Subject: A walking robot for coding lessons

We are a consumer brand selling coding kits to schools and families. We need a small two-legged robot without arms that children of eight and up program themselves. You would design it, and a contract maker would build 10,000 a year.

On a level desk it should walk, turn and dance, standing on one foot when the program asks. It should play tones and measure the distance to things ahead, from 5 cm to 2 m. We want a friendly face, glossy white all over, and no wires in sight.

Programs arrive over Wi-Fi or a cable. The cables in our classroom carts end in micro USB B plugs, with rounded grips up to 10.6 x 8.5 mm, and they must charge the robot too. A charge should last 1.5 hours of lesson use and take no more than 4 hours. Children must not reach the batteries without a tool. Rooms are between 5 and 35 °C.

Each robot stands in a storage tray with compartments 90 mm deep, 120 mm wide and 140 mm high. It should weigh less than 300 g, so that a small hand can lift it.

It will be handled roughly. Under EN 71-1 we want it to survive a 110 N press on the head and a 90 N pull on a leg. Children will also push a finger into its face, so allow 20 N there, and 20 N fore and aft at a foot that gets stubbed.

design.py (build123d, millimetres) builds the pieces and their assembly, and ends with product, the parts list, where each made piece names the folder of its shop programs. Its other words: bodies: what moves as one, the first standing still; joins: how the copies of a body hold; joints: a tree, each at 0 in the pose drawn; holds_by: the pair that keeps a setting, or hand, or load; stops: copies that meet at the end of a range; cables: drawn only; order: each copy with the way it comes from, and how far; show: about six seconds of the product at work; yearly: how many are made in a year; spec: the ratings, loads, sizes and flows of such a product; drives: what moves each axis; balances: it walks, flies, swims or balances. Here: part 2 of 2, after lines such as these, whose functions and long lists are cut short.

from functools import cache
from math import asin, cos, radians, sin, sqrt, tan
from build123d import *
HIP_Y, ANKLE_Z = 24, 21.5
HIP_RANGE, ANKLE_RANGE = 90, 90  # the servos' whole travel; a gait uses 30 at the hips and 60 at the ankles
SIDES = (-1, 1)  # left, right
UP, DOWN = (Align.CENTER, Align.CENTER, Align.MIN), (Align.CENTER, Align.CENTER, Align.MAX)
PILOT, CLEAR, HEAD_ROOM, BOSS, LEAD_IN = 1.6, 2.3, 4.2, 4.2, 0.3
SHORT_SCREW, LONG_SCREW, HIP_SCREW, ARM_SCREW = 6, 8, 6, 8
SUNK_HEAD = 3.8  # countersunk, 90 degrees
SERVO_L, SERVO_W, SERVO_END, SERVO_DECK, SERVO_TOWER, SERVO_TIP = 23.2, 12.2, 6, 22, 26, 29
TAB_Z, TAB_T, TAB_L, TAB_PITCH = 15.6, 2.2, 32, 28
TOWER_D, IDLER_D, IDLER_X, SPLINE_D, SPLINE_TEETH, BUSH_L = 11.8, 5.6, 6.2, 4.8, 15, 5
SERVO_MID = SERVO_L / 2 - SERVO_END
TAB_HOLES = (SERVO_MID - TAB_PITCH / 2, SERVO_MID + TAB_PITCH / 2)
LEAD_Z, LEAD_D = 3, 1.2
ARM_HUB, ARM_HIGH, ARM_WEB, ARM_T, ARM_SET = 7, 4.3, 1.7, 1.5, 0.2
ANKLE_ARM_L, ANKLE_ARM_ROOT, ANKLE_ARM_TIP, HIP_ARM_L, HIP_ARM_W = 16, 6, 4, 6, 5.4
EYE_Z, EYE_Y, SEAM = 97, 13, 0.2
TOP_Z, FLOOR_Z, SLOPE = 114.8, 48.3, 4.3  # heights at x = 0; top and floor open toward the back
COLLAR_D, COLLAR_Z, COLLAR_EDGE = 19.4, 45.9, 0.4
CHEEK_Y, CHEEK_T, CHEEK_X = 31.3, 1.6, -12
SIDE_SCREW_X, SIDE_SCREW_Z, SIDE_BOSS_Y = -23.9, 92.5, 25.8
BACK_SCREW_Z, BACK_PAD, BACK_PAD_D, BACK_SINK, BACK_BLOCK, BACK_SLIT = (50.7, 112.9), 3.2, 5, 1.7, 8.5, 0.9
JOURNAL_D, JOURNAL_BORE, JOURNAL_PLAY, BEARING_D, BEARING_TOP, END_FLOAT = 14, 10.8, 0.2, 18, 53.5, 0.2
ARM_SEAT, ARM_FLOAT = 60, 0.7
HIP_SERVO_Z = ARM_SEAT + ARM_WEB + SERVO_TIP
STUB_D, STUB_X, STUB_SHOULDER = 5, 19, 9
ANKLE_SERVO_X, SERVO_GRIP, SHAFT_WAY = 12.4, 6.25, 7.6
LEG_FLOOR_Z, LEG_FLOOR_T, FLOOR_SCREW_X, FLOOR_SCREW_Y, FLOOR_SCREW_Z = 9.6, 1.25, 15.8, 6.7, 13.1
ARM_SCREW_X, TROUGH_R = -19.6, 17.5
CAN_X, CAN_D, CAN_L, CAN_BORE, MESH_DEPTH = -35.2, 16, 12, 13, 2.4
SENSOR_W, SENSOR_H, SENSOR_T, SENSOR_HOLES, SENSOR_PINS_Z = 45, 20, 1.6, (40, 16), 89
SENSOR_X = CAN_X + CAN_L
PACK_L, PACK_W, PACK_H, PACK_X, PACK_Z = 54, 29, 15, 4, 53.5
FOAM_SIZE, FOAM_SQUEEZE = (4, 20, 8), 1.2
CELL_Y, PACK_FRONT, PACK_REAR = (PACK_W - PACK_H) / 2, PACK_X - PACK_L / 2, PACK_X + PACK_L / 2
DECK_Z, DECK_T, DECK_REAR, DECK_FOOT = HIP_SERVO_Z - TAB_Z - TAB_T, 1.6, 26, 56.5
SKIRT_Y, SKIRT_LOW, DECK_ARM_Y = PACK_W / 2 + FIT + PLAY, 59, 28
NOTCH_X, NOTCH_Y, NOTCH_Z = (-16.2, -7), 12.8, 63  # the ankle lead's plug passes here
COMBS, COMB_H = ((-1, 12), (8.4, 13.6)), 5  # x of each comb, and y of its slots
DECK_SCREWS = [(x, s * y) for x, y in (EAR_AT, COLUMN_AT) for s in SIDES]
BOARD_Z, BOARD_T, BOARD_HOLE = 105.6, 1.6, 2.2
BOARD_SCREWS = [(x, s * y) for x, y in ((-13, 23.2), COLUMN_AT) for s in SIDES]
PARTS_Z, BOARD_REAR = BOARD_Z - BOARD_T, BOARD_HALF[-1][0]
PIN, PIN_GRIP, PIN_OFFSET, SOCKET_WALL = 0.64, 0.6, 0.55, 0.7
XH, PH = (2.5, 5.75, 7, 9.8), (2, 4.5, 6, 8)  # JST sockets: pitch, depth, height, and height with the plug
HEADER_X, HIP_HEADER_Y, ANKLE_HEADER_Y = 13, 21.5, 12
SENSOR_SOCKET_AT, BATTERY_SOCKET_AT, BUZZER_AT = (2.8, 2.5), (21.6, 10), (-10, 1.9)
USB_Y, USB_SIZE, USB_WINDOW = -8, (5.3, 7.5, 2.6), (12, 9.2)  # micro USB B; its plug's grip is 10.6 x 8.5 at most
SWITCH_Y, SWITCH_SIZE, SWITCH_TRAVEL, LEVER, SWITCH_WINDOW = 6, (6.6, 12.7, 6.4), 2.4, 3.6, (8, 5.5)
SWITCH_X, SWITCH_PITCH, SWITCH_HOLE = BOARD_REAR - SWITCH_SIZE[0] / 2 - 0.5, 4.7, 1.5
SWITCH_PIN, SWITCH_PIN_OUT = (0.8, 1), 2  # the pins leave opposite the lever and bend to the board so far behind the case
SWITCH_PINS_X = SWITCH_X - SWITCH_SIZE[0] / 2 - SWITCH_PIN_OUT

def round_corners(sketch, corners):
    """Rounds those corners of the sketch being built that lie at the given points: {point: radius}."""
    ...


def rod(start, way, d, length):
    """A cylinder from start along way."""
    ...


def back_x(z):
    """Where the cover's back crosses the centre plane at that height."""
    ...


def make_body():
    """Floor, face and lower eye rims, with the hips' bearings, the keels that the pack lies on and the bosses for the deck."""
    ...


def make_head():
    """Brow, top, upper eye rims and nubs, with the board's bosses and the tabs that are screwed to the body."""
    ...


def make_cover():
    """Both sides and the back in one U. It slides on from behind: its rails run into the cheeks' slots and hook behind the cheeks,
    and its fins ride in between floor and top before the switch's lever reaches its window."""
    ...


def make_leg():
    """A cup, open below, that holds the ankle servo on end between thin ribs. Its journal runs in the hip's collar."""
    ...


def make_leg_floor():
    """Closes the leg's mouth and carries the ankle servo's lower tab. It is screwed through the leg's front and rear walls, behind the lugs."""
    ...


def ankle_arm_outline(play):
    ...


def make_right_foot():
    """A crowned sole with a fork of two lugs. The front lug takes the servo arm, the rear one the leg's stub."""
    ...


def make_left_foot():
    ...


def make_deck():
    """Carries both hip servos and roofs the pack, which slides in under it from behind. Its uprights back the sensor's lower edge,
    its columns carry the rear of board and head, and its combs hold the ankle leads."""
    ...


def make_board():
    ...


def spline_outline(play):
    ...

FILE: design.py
def make_servo_case():
    with BuildPart() as case:
        with BuildSketch():
            with Locations((SERVO_MID, 0)):
                RectangleRounded(SERVO_L, SERVO_W, 0.8)
        extrude(amount=SERVO_DECK)
        chamfer(case.edges().group_by(Axis.Z)[0], 0.4)
        with BuildSketch(Plane.XY.offset(TAB_Z)):
            with Locations((SERVO_MID, 0)):
                RectangleRounded(TAB_L, SERVO_W, 1)
            with Locations(*[(x, 0) for x in TAB_HOLES]):
                Circle(1.05, mode=Mode.SUBTRACT)
        extrude(amount=TAB_T)
        with BuildSketch(Plane.XY.offset(SERVO_DECK)):
            Circle(TOWER_D / 2)
            SlotCenterPoint((IDLER_X / 2, 0), (IDLER_X, 0), IDLER_D)
        extrude(amount=SERVO_TOWER - SERVO_DECK)
        add(rod((0, 0, SERVO_TOWER), (0, 0, -1), SPLINE_D + 0.06, BUSH_L), mode=Mode.SUBTRACT)
        with GridLocations(SERVO_L - 3.6, SERVO_W - 3.6, 2, 2):  # the four screws that close it
            with Locations((SERVO_MID, 0)):
                Cylinder(1, 0.6, align=UP, mode=Mode.SUBTRACT)
    return case.part


def make_servo_output():
    with BuildPart() as output:
        add(rod((0, 0, SERVO_TOWER + 0.2), (0, 0, -1), SPLINE_D, BUSH_L + 0.15))
        with BuildSketch(Plane.XY.offset(SERVO_TOWER + 0.2)):
            add(spline_outline(0))
        extrude(amount=SERVO_TIP - SERVO_TOWER - 0.2)
        add(rod((0, 0, SERVO_TIP), (0, 0, -1), 2, 6), mode=Mode.SUBTRACT)
    return output.part


def servo_arm(blade, holes, clocking):
    """An arm as it comes with the servo: the hub's outer face is z = 0, its splined socket faces +z."""
    with BuildPart() as arm:
        Cylinder(ARM_HUB / 2, ARM_HIGH, align=UP)
        with BuildSketch(Plane.XY.offset(ARM_SET)):
            add(blade)
            with Locations(*[(x, 0) for x in holes]):
                Circle(0.5, mode=Mode.SUBTRACT)
        extrude(amount=ARM_T)
        with BuildSketch(Plane.XY.offset(ARM_WEB)):
            add(spline_outline(0.01), rotation=clocking)
        extrude(amount=ARM_HIGH, mode=Mode.SUBTRACT)
        Cylinder(CLEAR / 2, ARM_WEB, align=UP, mode=Mode.SUBTRACT)
    return arm.part


def make_ankle_arm():
    return servo_arm(ankle_arm_outline(0), range(5, ANKLE_ARM_L - 1, 2), 180)


def make_hip_arm():
    with BuildSketch() as blade:
        Rectangle(HIP_ARM_L, HIP_ARM_W, align=(Align.MIN, Align.CENTER))
        Circle(HIP_ARM_L, mode=Mode.INTERSECT)
    return servo_arm(blade.sketch, (4.6,), 180)


def pan_screw(head, high, length, point, tip):
    with BuildPart() as screw:
        with BuildSketch(Plane.XZ) as section:
            Polygon((0, -length), (tip / 2, -length), (1, point - length), (1, 0), (head / 2, 0), (head / 2, high), (0, high), align=None)
            round_corners(section, {(head / 2, high): 0.75})
        revolve(axis=Axis.Z)
        with Locations((0, 0, high)):
            Box(1.9, 0.45, 0.9, align=DOWN, mode=Mode.SUBTRACT)
            Box(0.45, 1.9, 0.9, align=DOWN, mode=Mode.SUBTRACT)
    return screw.part


def make_short_screw():
    return pan_screw(3.8, 1.66, SHORT_SCREW, 1.6, 0.4)


def make_long_screw():
    return pan_screw(3.8, 1.66, LONG_SCREW, 1.6, 0.4)


def make_hip_screw():
    return pan_screw(4, 1.6, HIP_SCREW, 0.25, 1.5)


def make_arm_screw():
    return pan_screw(4, 1.6, ARM_SCREW, 0.25, 1.5)


def make_sunk_screw():
    with BuildPart() as screw:
        with BuildSketch(Plane.XZ):
            Polygon((0, -LONG_SCREW), (0.2, -LONG_SCREW), (1, 1.6 - LONG_SCREW), (1, 1 - SUNK_HEAD / 2), (SUNK_HEAD / 2, 0), (0, 0), align=None)
        revolve(axis=Axis.Z)
        Box(1.9, 0.45, 0.7, align=DOWN, mode=Mode.SUBTRACT)
        Box(0.45, 1.9, 0.7, align=DOWN, mode=Mode.SUBTRACT)
    return screw.part


def make_pack():
    """Two cells side by side in a shrunk sleeve, with the protection board across one end."""
    with BuildPart() as pack:
        with BuildSketch(Plane.YZ):
            SlotOverall(PACK_W, PACK_H)
        extrude(amount=PACK_L / 2, both=True)
        fillet(pack.edges().group_by(Axis.X)[0] + pack.edges().group_by(Axis.X)[-1], 1.5)
    return pack.part


def make_foam_pad():
    with BuildPart() as pad:
        Box(*FOAM_SIZE, align=(Align.MAX, Align.CENTER, Align.CENTER))
    return pad.part


def pins(count, pitch):
    return GridLocations(1, pitch, 1, count)


def jst_socket(series, count):
    """Top entry, with its pins on the y axis. Two slots in one wall take the plug's ribs, so that it goes in one way round only."""
    pitch, depth, high = series[:3]
    with BuildPart() as socket:
        with Locations((PIN_OFFSET, 0)):
            Box(depth, (count + 1) * pitch, high, align=UP)
            with Locations((0, 0, high / 4)):
                Box(depth - 2 * SOCKET_WALL, (count + 1) * pitch - 2 * SOCKET_WALL, high, align=UP, mode=Mode.SUBTRACT)
                with Locations((SOCKET_WALL / 2 - depth / 2, 0, 1)), pins(2, (count - 1) * pitch):
                    Box(1, 1.1, high, align=UP, mode=Mode.SUBTRACT)
        with pins(count, pitch):
            Box(PIN, PIN, high - 0.5, align=UP)
    return socket.part


def jst_plug(series, count):
    pitch, depth, high, mated = series
    with BuildPart(Plane.XY.offset(high / 4)) as plug:
        with Locations((PIN_OFFSET, 0)):
            Box(depth - 2 * SOCKET_WALL - 0.1, (count + 1) * pitch - 2 * SOCKET_WALL - 0.1, mated - high / 4, align=UP)
            chamfer(plug.edges().group_by(Axis.Z)[0], LEAD_IN)
            with Locations((SOCKET_WALL - depth / 2 - 0.2, 0, 1.2)), pins(2, (count - 1) * pitch):
                Box(0.8, 0.9, mated - high / 4 - 1.2, align=UP)
            with Locations((0, 0, mated - high / 4)):  # the flange that a fingernail pulls on
                Box(depth - 0.4, (count + 1) * pitch - 0.2, 0.8, align=DOWN)
        with pins(count, pitch):
            Box(PIN_GRIP, PIN_GRIP, high * 0.75, align=UP, mode=Mode.SUBTRACT)
    return plug.part


def make_sensor_board():
    """The module's board with its chips and its XH socket. It lies in x-y, with y across the robot and the cans below it."""
    with BuildPart() as board:
        Box(SENSOR_H, SENSOR_W, SENSOR_T, align=UP)
        with GridLocations(SENSOR_HOLES[1], SENSOR_HOLES[0], 2, 2):
            Cylinder(0.9, SENSOR_T, align=UP, mode=Mode.SUBTRACT)
        with Locations((6.5, 0, 0)):
            Box(4, 9, 3.5, align=DOWN)
        with Locations(*[(1, y, SENSOR_T) for y in (-13, 0, 13)]):
            Box(8.7, 3.9, 1.6, align=UP)
        with Locations((SENSOR_PINS_Z - EYE_Z, 0, SENSOR_T)):
            add(jst_socket(XH, 4))
    return board.part


def make_sensor_can():
    with BuildPart() as can:
        Cylinder(CAN_D / 2, CAN_L, align=DOWN)
        fillet(can.edges().sort_by(Axis.Z)[0], 0.5)
        add(rod((0, 0, -CAN_L), (0, 0, 1), CAN_BORE, MESH_DEPTH + 0.6), mode=Mode.SUBTRACT)
    return can.part


def make_sensor_mesh():
    with BuildPart() as mesh:
        add(rod((0, 0, 0.1 - CAN_L), (0, 0, 1), CAN_BORE, MESH_DEPTH + 0.5))
        add(rod((0, 0, -CAN_L), (0, 0, 1), CAN_BORE - 0.6, MESH_DEPTH), mode=Mode.SUBTRACT)
    return mesh.part


def make_servo_header():
    return jst_socket(PH, 3)


def make_servo_plug():
    return jst_plug(PH, 3)


def make_sensor_socket():
    return jst_socket(XH, 4)


def make_sensor_plug():
    return jst_plug(XH, 4)


def make_battery_socket():
    return jst_socket(XH, 3)


def make_battery_plug():
    return jst_plug(XH, 3)


def make_buzzer():
    with BuildPart() as buzzer:
        Cylinder(6, 9, align=UP)
        chamfer(buzzer.edges().sort_by(Axis.Z)[-1], 0.4)
        add(rod((0, 0, 9), (0, 0, -1), 2, 2), mode=Mode.SUBTRACT)
    return buzzer.part


def make_usb_socket():
    with BuildPart() as socket:
        Box(*USB_SIZE, align=UP)
        chamfer(socket.edges().filter_by(Axis.X).group_by(Axis.Z)[0], 0.7)
        with BuildPart(Plane.XY.offset(USB_SIZE[2] / 2), mode=Mode.SUBTRACT) as mouth:
            with Locations((1, 0)):
                Box(USB_SIZE[0], 6.9, 1.85)
            chamfer(mouth.edges().filter_by(Axis.X).group_by(Axis.Z)[0], 0.6)
    return socket.part


def make_switch_body():
    with BuildPart() as switch:
        Box(*SWITCH_SIZE, align=UP)
        with Locations((SWITCH_SIZE[0] / 2, 0, SWITCH_SIZE[2] / 2)):
            Box(SWITCH_SIZE[0], LEVER + SWITCH_TRAVEL, LEVER + 0.1, mode=Mode.SUBTRACT)
        with Locations((SWITCH_PINS_X - SWITCH_X, 0, (SWITCH_SIZE[2] + SWITCH_PIN[0]) / 2)), pins(3, SWITCH_PITCH):
            Box(*SWITCH_PIN, SWITCH_SIZE[2] / 2 + BOARD_T + 1.5, align=DOWN)
            Box(SWITCH_PIN_OUT, SWITCH_PIN[1], SWITCH_PIN[0], align=(Align.MIN, Align.CENTER, Align.MAX))
    return switch.part


def make_switch_lever():
    with BuildPart() as lever:
        with Locations((0.05, 0, SWITCH_SIZE[2] / 2)):
            Box(SWITCH_SIZE[0] / 2 + 6, LEVER, LEVER, align=(Align.MIN, Align.CENTER, Align.CENTER))
        chamfer(lever.faces().sort_by(Axis.X)[-1].edges(), 0.6)
    return lever.part


# ================================================================ places

def facing(origin, z_dir, x_dir=None):
    return Plane(origin=origin, x_dir=x_dir, z_dir=z_dir).location


def hip_servo(s):
    return facing((0, s * HIP_Y, HIP_SERVO_Z), (0, 0, -1), (-1, 0, 0))


def ankle_servo(s):
    return facing((ANKLE_SERVO_X, s * HIP_Y, ANKLE_Z), (-1, 0, 0), (0, 0, 1))


def on_board(x, y):
    return facing((x, y, PARTS_Z), (0, 0, -1), (1, 0, 0))


SERVOS = [hip_servo(s) for s in SIDES] + [ankle_servo(s) for s in SIDES]
HEADERS = [(HEADER_X, s * y) for y in (HIP_HEADER_Y, ANKLE_HEADER_Y) for s in SIDES]
SENSOR = facing((SENSOR_X, 0, EYE_Z), (1, 0, 0), (0, 0, 1))
SENSOR_PLUG = SENSOR * Pos(SENSOR_PINS_Z - EYE_Z, 0, SENSOR_T)

if __name__ == "__main__":
    leg, leg_floor = make_leg(), make_leg_floor()
    case, output, hip_arm, ankle_arm = make_servo_case(), make_servo_output(), make_hip_arm(), make_ankle_arm()
    screw, long_screw, sunk_screw, hip_screw, arm_screw = make_short_screw(), make_long_screw(), make_sunk_screw(), make_hip_screw(), make_arm_screw()
    can, mesh, header, plug, sensor_plug = make_sensor_can(), make_sensor_mesh(), make_servo_header(), make_servo_plug(), make_sensor_plug()
    assembly = Compound(children=[
        Location() * make_body(),  # Body shell-1
        Location() * make_head(),  # Head shell-1
        Location() * make_cover(),  # Back cover-1
        *[Pos(0, s * HIP_Y) * leg for s in SIDES],  # Leg
        *[Pos(0, s * HIP_Y) * leg_floor for s in SIDES],  # Leg floor
        Pos(0, -HIP_Y) * make_left_foot(),  # Left foot-1
        Pos(0, HIP_Y) * make_right_foot(),  # Right foot-1
        *[place * case for place in SERVOS],  # Servo case
        *[place * output for place in SERVOS],  # Servo output
        *[hip_servo(s) * facing((0, 0, SERVO_TIP + ARM_WEB), (0, 0, -1), (-1, 0, 0)) * hip_arm for s in SIDES],  # Hip arm
        *[ankle_servo(s) * facing((0, 0, SERVO_TIP + ARM_WEB), (0, 0, -1), (-1, 0, 0)) * ankle_arm for s in SIDES],  # Ankle arm
        *[facing((0, s * HIP_Y, ARM_SEAT), (0, 0, -1)) * hip_screw for s in SIDES],  # Hip screw
        *[facing((ARM_SCREW_X, s * HIP_Y, ANKLE_Z), (-1, 0, 0)) * arm_screw for s in SIDES],  # Ankle screw
        *[hip_servo(s) * facing((x, 0, TAB_Z), (0, 0, -1)) * long_screw for s in SIDES for x in TAB_HOLES],  # Tab screw
        *[ankle_servo(s) * Pos(TAB_HOLES[0], 0, TAB_Z + TAB_T) * long_screw for s in SIDES],  # Tab screw
        *[facing((end * FLOOR_SCREW_X, s * HIP_Y - end * FLOOR_SCREW_Y, FLOOR_SCREW_Z), (end, 0, 0)) * sunk_screw for s in SIDES for end in SIDES],  # Leg floor screw
        *[facing((STUB_X, s * HIP_Y, ANKLE_Z), (1, 0, 0)) * screw for s in SIDES],  # Pivot screw
        Location() * make_deck(),  # Servo deck-1
        *[Pos(x, y, DECK_FOOT + DECK_T) * screw for x, y in DECK_SCREWS],  # Deck screw
        Pos(PACK_X, 0, PACK_Z + PACK_H / 2) * make_pack(),  # Cell pack-1
        Pos(PACK_FRONT, 0, PACK_Z + PACK_H / 2) * make_foam_pad(),  # Foam pad-1
        SENSOR * make_sensor_board(),  # Sensor board-1
        *[SENSOR * Pos(0, s * EYE_Y) * can for s in SIDES],  # Sensor can
        *[SENSOR * Pos(0, s * EYE_Y) * mesh for s in SIDES],  # Sensor mesh
        SENSOR_PLUG * sensor_plug,  # Sensor plug-1
        facing((0, 0, BOARD_Z), (0, 0, -1), (1, 0, 0)) * make_board(),  # Main board-1
        *[on_board(x, y) * screw for x, y in BOARD_SCREWS],  # Board screw
        *[on_board(*at) * header for at in HEADERS],  # Servo header
        *[on_board(*at) * plug for at in HEADERS],  # Servo plug
        on_board(*SENSOR_SOCKET_AT) * make_sensor_socket(),  # Sensor socket-1
        on_board(*SENSOR_SOCKET_AT) * sensor_plug,  # Sensor plug-2
        on_board(*BATTERY_SOCKET_AT) * make_battery_socket(),  # Battery socket-1
        on_board(*BATTERY_SOCKET_AT) * make_battery_plug(),  # Battery plug-1
        on_board(*BUZZER_AT) * make_buzzer(),  # Buzzer-1
        on_board(BOARD_REAR + 0.5 - USB_SIZE[0] / 2, USB_Y) * make_usb_socket(),  # USB socket-1
        on_board(SWITCH_X, SWITCH_Y) * make_switch_body(),  # Power switch-1
        on_board(SWITCH_X, SWITCH_Y - SWITCH_TRAVEL / 2) * make_switch_lever(),  # Switch lever-1
        *[facing((SIDE_SCREW_X, s * (CHEEK_Y + CHEEK_T + 0.05), SIDE_SCREW_Z), (0, s, 0)) * screw for s in SIDES],  # Head screw
        *[facing((back_x(z) - BACK_SINK, 0, z), (1, 0, 0)) * long_screw for z in BACK_SCREW_Z],  # Cover screw
    ])


# ================================================================ product

def copies(name, count):
    return [f"{name}-{k + 1}" for k in range(count)]


def moulded(folder, finish="white plastic"):
    return {"folder": folder, "material": "ABS", "finish": finish}


def bought(name, finish, grams, material="PA6", **more):
    return {"bought": name, "finish": finish, "material": material, "grams": grams, **more}


def put(names, way=None, travel=None):
    return {"put": names, "from": way, "travel": travel} if way else {"put": names}


def lead(colours, *through):
    """The cores of a flat lead. through: body, place, direction, and the step from one core to the next in diameters."""
    core = lambda at, step, k: list(Vector(at) + Vector(step) * LEAD_D * ((len(colours) - 1) / 2 - k))
    return [{"d": LEAD_D, "finish": f"{colour} PVC", "through": [[body, core(at, step, k), list(way)] for body, at, way, step in through]} for k, colour in enumerate(colours)]


ABOVE, BELOW, FRONT, BEHIND = [0, 0, 1], [0, 0, -1], [-1, 0, 0], [1, 0, 0]
ALONG, ACROSS, AT_PH, AT_XH = (1, 0, 0), (0, 1, 0), (0, PH[0] / LEAD_D, 0), (0, XH[0] / LEAD_D, 0)
SERVO_CORES = ("brown", "red", "orange")
LIMBS = (("left", -1, 1), ("right", 1, 2))  # name, side, number of its copies
PH_END, XH_END = PARTS_Z - PH[3], PARTS_Z - XH[3]
SERVO = "micro servo SG90 9 g, 4.8 to 6 V, 0.5 A at stall, 0.15 N m, gearbox 260:1, potentiometer and driver inside"
RANGER = "ultrasonic distance sensor module HC-SR04 with JST XH socket, 5 V 15 mA"
SWITCH = "slide switch SS-12D11, right angle, 3 A"
TAPPING = {"bought": f"TAPPING 2x{SHORT_SCREW}"}
STALL, SERVO_SPEED = 0.15, 460
STRIDE, LEAN, PUSH, TIPTOE, TWIST = 30, 22, 60, 30, 45  # hips in a step; standing and pushing ankle; the dance


def hip_lead(s):
    return lead(SERVO_CORES, ("body", (SERVO_END, s * HIP_Y, HIP_SERVO_Z - LEAD_Z), BEHIND, ACROSS),
                *[("body", (HEADER_X, s * HIP_HEADER_Y, z), ABOVE, AT_PH) for z in (PH_END - 2, PH_END)])


def ankle_lead(name, s):
    """Out under the servo and up beside it, along the hip's axis through the journal, forward, and up through the deck and its combs to the board."""
    leg, beside, out, low = f"{name} leg", SERVO_W / 2 + LEAD_D / 2 + 0.15, ANKLE_SERVO_X - LEAD_Z, ANKLE_Z - SERVO_END
    hip, servo_top, run, notch = s * HIP_Y, low + SERVO_L, BEARING_TOP + 2.5, sum(NOTCH_X) / 2
    return lead(SERVO_CORES, (leg, (out, hip, low), BELOW, ALONG), (leg, (out - 2, hip + 3.4, low - 3.8), (-0.5, 0.85, 0), ALONG),
                (leg, (out - 4.5, hip + 7.2, low + 0.5), ABOVE, ALONG), *[(leg, (0, hip + beside, z), ABOVE, ALONG) for z in (ANKLE_Z + 12, servo_top - 0.8)],
                (leg, (0, hip + 3.8, servo_top + 4.3), (0, -0.7, 0.7), ALONG), (leg, (0, hip, COLLAR_Z + 3.5), ABOVE, (0.7, 0.7, 0)),
                ("body", (0, hip, run - 4.5), ABOVE, (0.4, 0.9, 0)), ("body", (-4.5, hip, run), FRONT, ACROSS), ("body", (-8, hip, run + 0.5), (-0.95, 0, 0.3), ACROSS),
                ("body", (notch, s * (HIP_Y - 3.5), NOTCH_Z - 1), (0.1, -s * 0.7, 0.7), (-s, 0, 0)),
                ("body", (notch, s * (SKIRT_Y + 0.5), DECK_Z - 3), (0.1, -s * 0.25, 0.95), (-s, 0, 0)),
                *[("body", (x, s * y, DECK_Z + COMB_H / 2), BEHIND, (0, 0, s)) for x, y in COMBS],
                ("body", (HEADER_X + 3, s * ANKLE_HEADER_Y, DECK_Z + 10), ABOVE, (-s * 0.7, 0.7, 0)), ("body", (HEADER_X, s * ANKLE_HEADER_Y, PH_END), ABOVE, AT_PH))


def sensor_lead():
    return lead(("red", "yellow", "green", "black"), ("body", (SENSOR_PLUG * Pos(0, 0, XH[3])).position, BEHIND, AT_XH),
                ("body", (-3, 1, SENSOR_PINS_Z - 3), BEHIND, AT_XH), ("body", (*SENSOR_SOCKET_AT, XH_END), ABOVE, AT_XH))


def pack_lead():
    return lead(("red", "white", "black"), *[("body", (PACK_REAR - 2, 0, z), ABOVE, ACROSS) for z in (PACK_Z + PACK_H, DECK_Z + 2)],
                ("body", (*BATTERY_SOCKET_AT, XH_END), ABOVE, AT_XH))


def leg_steps(name, s, k):
    """The ankle servo's plug drops straight through leg and journal ahead of the servo, and through the collar ahead of the leg."""
    return [
        {"group": f"{name} ankle drive", "steps": [
            put([f"Leg floor-{k}"]), put([f"Servo case-{k + 2}", f"Servo output-{k + 2}"], ABOVE, 15), put([f"Tab screw-{k + 4}"], FRONT, 25)]},
        {"group": f"{name} leg", "steps": [
            put([f"Leg-{k}"]), put([f"@{name} ankle drive"], BELOW, 40), put([f"Leg floor screw-{2 * k - 1}"], FRONT, 15), put([f"Leg floor screw-{2 * k}"], BEHIND, 15)]},
        {**put([f"@{name} leg"], BELOW, 25), "turn": {"at": [0, s * HIP_Y, COLLAR_Z], "axis": ABOVE, "angle": 180}}]


def hip_and_foot_steps(name, s, k):
    return [
        {"group": f"{name} hip drive", "steps": [
            put([f"Servo case-{k}", f"Servo output-{k}"]), put([f"Hip arm-{k}"], BELOW, 15), put([f"Hip screw-{k}"], BELOW, 15)]},
        put([f"@{name} hip drive"], ABOVE, 55), put([f"Tab screw-{2 * k - 1}", f"Tab screw-{2 * k}"], ABOVE, 45),
        put([f"Ankle arm-{k}"], FRONT, 12), put([f"{name.title()} foot-1"], BELOW, 35),
        put([f"Ankle screw-{k}"], FRONT, 15), put([f"Pivot screw-{k}"], BEHIND, 15)]


def plug_in(name, way):
    """A plug comes in through the open back or side, and goes up into its socket."""
    return {"put": [name], "path": [[0, 0, -7], [50 * v for v in way]]}


def pose(left_hip, right_hip, left_ankle, right_ankle, seconds=0.5):
    return {"move": {"left hip": left_hip, "right hip": right_hip, "left ankle": left_ankle, "right ankle": right_ankle}, "seconds": seconds}


ON_BOARD = copies("Servo header", 4) + ["Sensor socket-1", "Battery socket-1", "Buzzer-1", "USB socket-1"]

product = {
    "name": "Biped coding robot",
    "yearly": 10000,
    "pieces": {
        "Body shell": moulded("body_shell"),
        "Head shell": moulded("head_shell"),
        "Back cover": moulded("back_cover"),
        "Leg": moulded("leg"),
        "Leg floor": moulded("leg_floor"),
        "Left foot": moulded("left_foot"),
        "Right foot": moulded("right_foot"),
        "Servo deck": moulded("servo_deck", "black plastic"),
        "Main board": {"folder": "main_board", "material": "FR4", "finish": "green plastic"},
        "Servo case": bought(SERVO, "blue plastic", 10.1, "PC"),  # with its lead
        "Servo output": bought(SERVO, "white plastic", 0.4, "acetal (POM)",
                               threads=[{"male": False, "d": 2, "pitch": 0.4, "from": [0, 0, SERVO_TIP], "to": [0, 0, SERVO_TIP - 6]}]),
        "Hip arm": bought("servo arm for 9 g servos, single, clipped short", "black plastic", 0.2),
        "Ankle arm": bought("servo arm for 9 g servos, single", "black plastic", 0.25),
        # The four screws in the servos' shafts have a nylon locking patch on the thread
        "Hip screw": {"bought": f"ISO7045 M2x{HIP_SCREW}"},
        "Ankle screw": {"bought": f"ISO7045 M2x{ARM_SCREW}", "finish": "white paint"},
        **{name: {"bought": f"TAPPING 2x{LONG_SCREW}"} for name in ("Tab screw", "Cover screw")},
        **{name: TAPPING for name in ("Pivot screw", "Deck screw", "Board screw", "Head screw")},
        "Leg floor screw": bought(f"countersunk screw for plastics 2 x {LONG_SCREW}, cross recess", "zinc steel", 0.2, "cold-heading steel C10C",
                                  threads=[{"male": True, "d": 2, "pitch": -0.9, "from": [0, 0, -1], "to": [0, 0, -LONG_SCREW]}]),
        "Cell pack": bought("lithium-ion battery pack, 2 cells 14500 in series, 7.4 V 800 mAh, with protection circuit and three-wire lead",
                            "#2f6fb5 plastic", 44, "mild steel S235"),
        "Foam pad": bought("self-adhesive foam pad 20 x 8 x 4", "black rubber", 0.05, "foam"),
        "Sensor board": bought(RANGER, "#1c4f9c plastic", 4.3, "FR4"),
        "Sensor can": bought(RANGER, "aluminium", 2, "aluminium 5052-H32"),
        "Sensor mesh": bought(RANGER, "black plastic", 0.1),
        "Sensor plug": bought("plug JST XHP-4, crimped", "#eee8d8 plastic", 0.5),
        "Servo plug": bought("plug JST PHR-3, crimped, 2 A", "#eee8d8 plastic", 0.2),
        "Servo header": bought("socket JST PH B3B, 3 poles, 2 A", "#eee8d8 plastic", 0.2),
        "Sensor socket": bought("socket JST XH B4B, 4 poles, 3 A", "#eee8d8 plastic", 0.5),
        "Battery socket": bought("socket JST XH B3B, 3 poles, 3 A", "#eee8d8 plastic", 0.4),
        "Battery plug": bought("plug JST XHP-3, crimped", "#eee8d8 plastic", 0.4),
        "Buzzer": bought("passive magnetic buzzer 12 mm, 5 V, 42 ohm", "black plastic", 2, "PBT-GF30"),
        "USB socket": bought("socket micro USB B", "nickel", 0.3, "stainless steel 304"),
        "Power switch": bought(SWITCH, "nickel", 1.5, "steel DC01"),
        "Switch lever": bought(SWITCH, "black plastic", 0.2),
    },
    "bodies": {
        "body": ["Body shell-1"],
        **{f"{name} leg": [f"Leg-{k}", f"Leg floor-{k}", f"Servo output-{k}", f"Hip arm-{k}", f"Hip screw-{k}", f"Servo case-{k + 2}", f"Tab screw-{k + 4}",
                           f"Leg floor screw-{2 * k - 1}", f"Leg floor screw-{2 * k}", f"Pivot screw-{k}"] for name, s, k in LIMBS},
        **{f"{name} foot": [f"{name.title()} foot-1", f"Servo output-{k + 2}", f"Ankle arm-{k}", f"Ankle screw-{k}"] for name, s, k in LIMBS},
        "switch lever": ["Switch lever-1"],
    },
    "joins": [
        ["Foam pad-1", "Cell pack-1", "glue"],
        *[[name, "Main board-1", "solder"] for name in ON_BOARD + ["Power switch-1"]],
        # In the sensor as it is bought, each can is soldered by its two pins and rolled over its gauze
        *[join for k in (1, 2) for join in ([f"Sensor can-{k}", "Sensor board-1", "solder"], [f"Sensor mesh-{k}", f"Sensor can-{k}", "crimp"])],
        *[[f"Servo plug-{k}", f"Servo header-{k}", "press"] for k in (1, 2, 3, 4)],
        ["Sensor plug-1", "Sensor board-1", "press"], ["Sensor plug-2", "Sensor socket-1", "press"], ["Battery plug-1", "Battery socket-1", "press"],
    ],
    "joints": [
        *[{"name": f"{name} hip", "type": "hinge", "on": "body", "moves": f"{name} leg", "at": [0, s * HIP_Y, ARM_SEAT], "axis": [0, 0, 1],
           "range": [-HIP_RANGE, HIP_RANGE]} for name, s, k in LIMBS],
        *[{"name": f"{name} ankle", "type": "hinge", "on": f"{name} leg", "moves": f"{name} foot", "at": [0, s * HIP_Y, ANKLE_Z], "axis": [1, 0, 0],
           "range": [-ANKLE_RANGE, ANKLE_RANGE]} for name, s, k in LIMBS],
        {"name": "power", "type": "slide", "on": "body", "moves": "switch lever", "at": [SWITCH_X, SWITCH_Y, PARTS_Z - SWITCH_SIZE[2] / 2], "axis": [0, 1, 0],
         "range": [0, SWITCH_TRAVEL], "holds_by": ["Switch lever-1", "Power switch-1"]},
    ],
    "stops": [{"joint": "power", "at": at, "between": ["Switch lever-1", "Power switch-1"]} for at in (0, SWITCH_TRAVEL)],

    "drives": [{"joint": f"{name} {joint}", "by": [f"Servo case-{k + more}", f"Servo output-{k + more}"], "rated": STALL / 2, "peak": STALL, "speed": SERVO_SPEED, "brake": False}
               for name, s, k in LIMBS for joint, more in (("hip", 0), ("ankle", 2))],
    "balances": True,  # it walks by shifting its weight, with no tilt sensor
    # Rails: the pack gives 7.4 V, 1.8 A at most, by its red and black wires to BT1, through fuse F1 (resettable, 2 A, 16 V) and the power switch SW1, which is the stop:
    #   it cuts all four servos. U1 steps that down to 5 V, 3 A, for servos (4 x 0.5 A at stall), sensor and buzzer.
    #   U2 makes 3.3 V, 0.3 A, for the Wi-Fi controller U3 and the USB bridge U4, from the 5 V rail or from the USB socket J7, whose data lines pass the TVS array U6.
    #   U5 charges the pack from J7, ahead of the switch: 8.4 V at 0.3 A, 0.5 A from USB, full in about 3 hours. It balances the cells by the white
    #   wire, thermistor R21 stops it in cold and heat, and D5 glows in the USB window while it charges. The housing is opened for repairs only.
    # Left and right hip servo: J2, J3, pulses from GPIO12, GPIO4. Left and right ankle servo: J4, J5, GPIO13, GPIO5. Each has one flat three-wire lead
    #   (0.14 mm2), and its own driver and potentiometer inside; none has a brake. Sensor: J6, flat four-wire lead, trigger GPIO16, echo GPIO14.
    #   Buzzer: on the board, by Q1 from GPIO15.
    # Every plug is keyed. The leads are bought to length, hips 40, sensor and pack 50, ankles 140, and are plugged in through the open back and sides.
    # An ankle lead lies on its hip's axis and only twists there.
    "cables": [*[core for name, s, k in LIMBS for core in hip_lead(s) + ankle_lead(name, s)], *sensor_lead(), *pack_lead()],
    "order": [
        put(["Body shell-1"]),
        *[step for limb in LIMBS for step in leg_steps(*limb)],
        put(["Servo deck-1"], ABOVE, 50), put(copies("Deck screw", 4), ABOVE, 60),
        *[step for limb in LIMBS for step in hip_and_foot_steps(*limb)],
        put(["Sensor board-1", *copies("Sensor can", 2), *copies("Sensor mesh", 2)], ABOVE, 20), put(["Sensor plug-1"], BEHIND, 55),
        {"group": "board", "steps": [put(["Main board-1"]), put(ON_BOARD, BELOW, 15), put(["Power switch-1", "Switch lever-1"], BELOW, 15)]},
        {"group": "head", "steps": [put(["Head shell-1"]), put(["@board"], BELOW, 25), put(copies("Board screw", 4), BELOW, 25)]},
        put(["@head"], ABOVE, 30), put(["Head screw-1"], [0, -1, 0], 15), put(["Head screw-2"], [0, 1, 0], 15),
        plug_in("Sensor plug-2", BEHIND), *[plug_in(f"Servo plug-{k}", [0, s, 0]) for name, s, k in LIMBS], *[plug_in(f"Servo plug-{k + 2}", BEHIND) for name, s, k in LIMBS],
        {"group": "pack", "steps": [put(["Cell pack-1"]), put(["Foam pad-1"], FRONT, 10)]},
        put(["@pack"], BEHIND, 70), plug_in("Battery plug-1", BEHIND),
        put(["Back cover-1"], BEHIND, 80), put(copies("Cover screw", 2), BEHIND, 15),
    ],
    "show": [
        {"move": {"power": SWITCH_TRAVEL}, "seconds": 0.2},
        pose(0, 0, PUSH, LEAN), pose(STRIDE, STRIDE, PUSH, LEAN, 0.4), pose(STRIDE, STRIDE, 0, 0),
        pose(STRIDE, STRIDE, -LEAN, -PUSH), pose(-STRIDE, -STRIDE, -LEAN, -PUSH, 0.6), pose(-STRIDE, -STRIDE, 0, 0),
        pose(-STRIDE, -STRIDE, PUSH, LEAN), pose(0, 0, PUSH, LEAN, 0.4), pose(0, 0, 0, 0),
        pose(0, 0, TIPTOE, -TIPTOE, 0.3), pose(0, 0, 0, 0, 0.3), pose(TWIST, TWIST, 0, 0, 0.4), pose(-TWIST, -TWIST, 0, 0, 0.6), pose(0, 0, 0, 0, 0.4),
    ],
    "spec": {"grams": 250, "size": [80, 108, 127], "volts": 7.4, "watts": 3, "run_hours": 1.5,
             # A toy's press and pull (EN 71-1), a finger in the eye, and the stalled servos
             "loads": [{"on": "Head shell-1", "newtons": 110, "way": BELOW, "at": [-5, 0, TOP_Z]}, {"on": "Leg-1", "newtons": 90, "way": BELOW},
                       {"on": "Sensor can-1", "newtons": 20, "way": BEHIND},
                       *[{"joint": f"left {joint}", "newton_metres": STALL} for joint in ("hip", "ankle")]]},
}
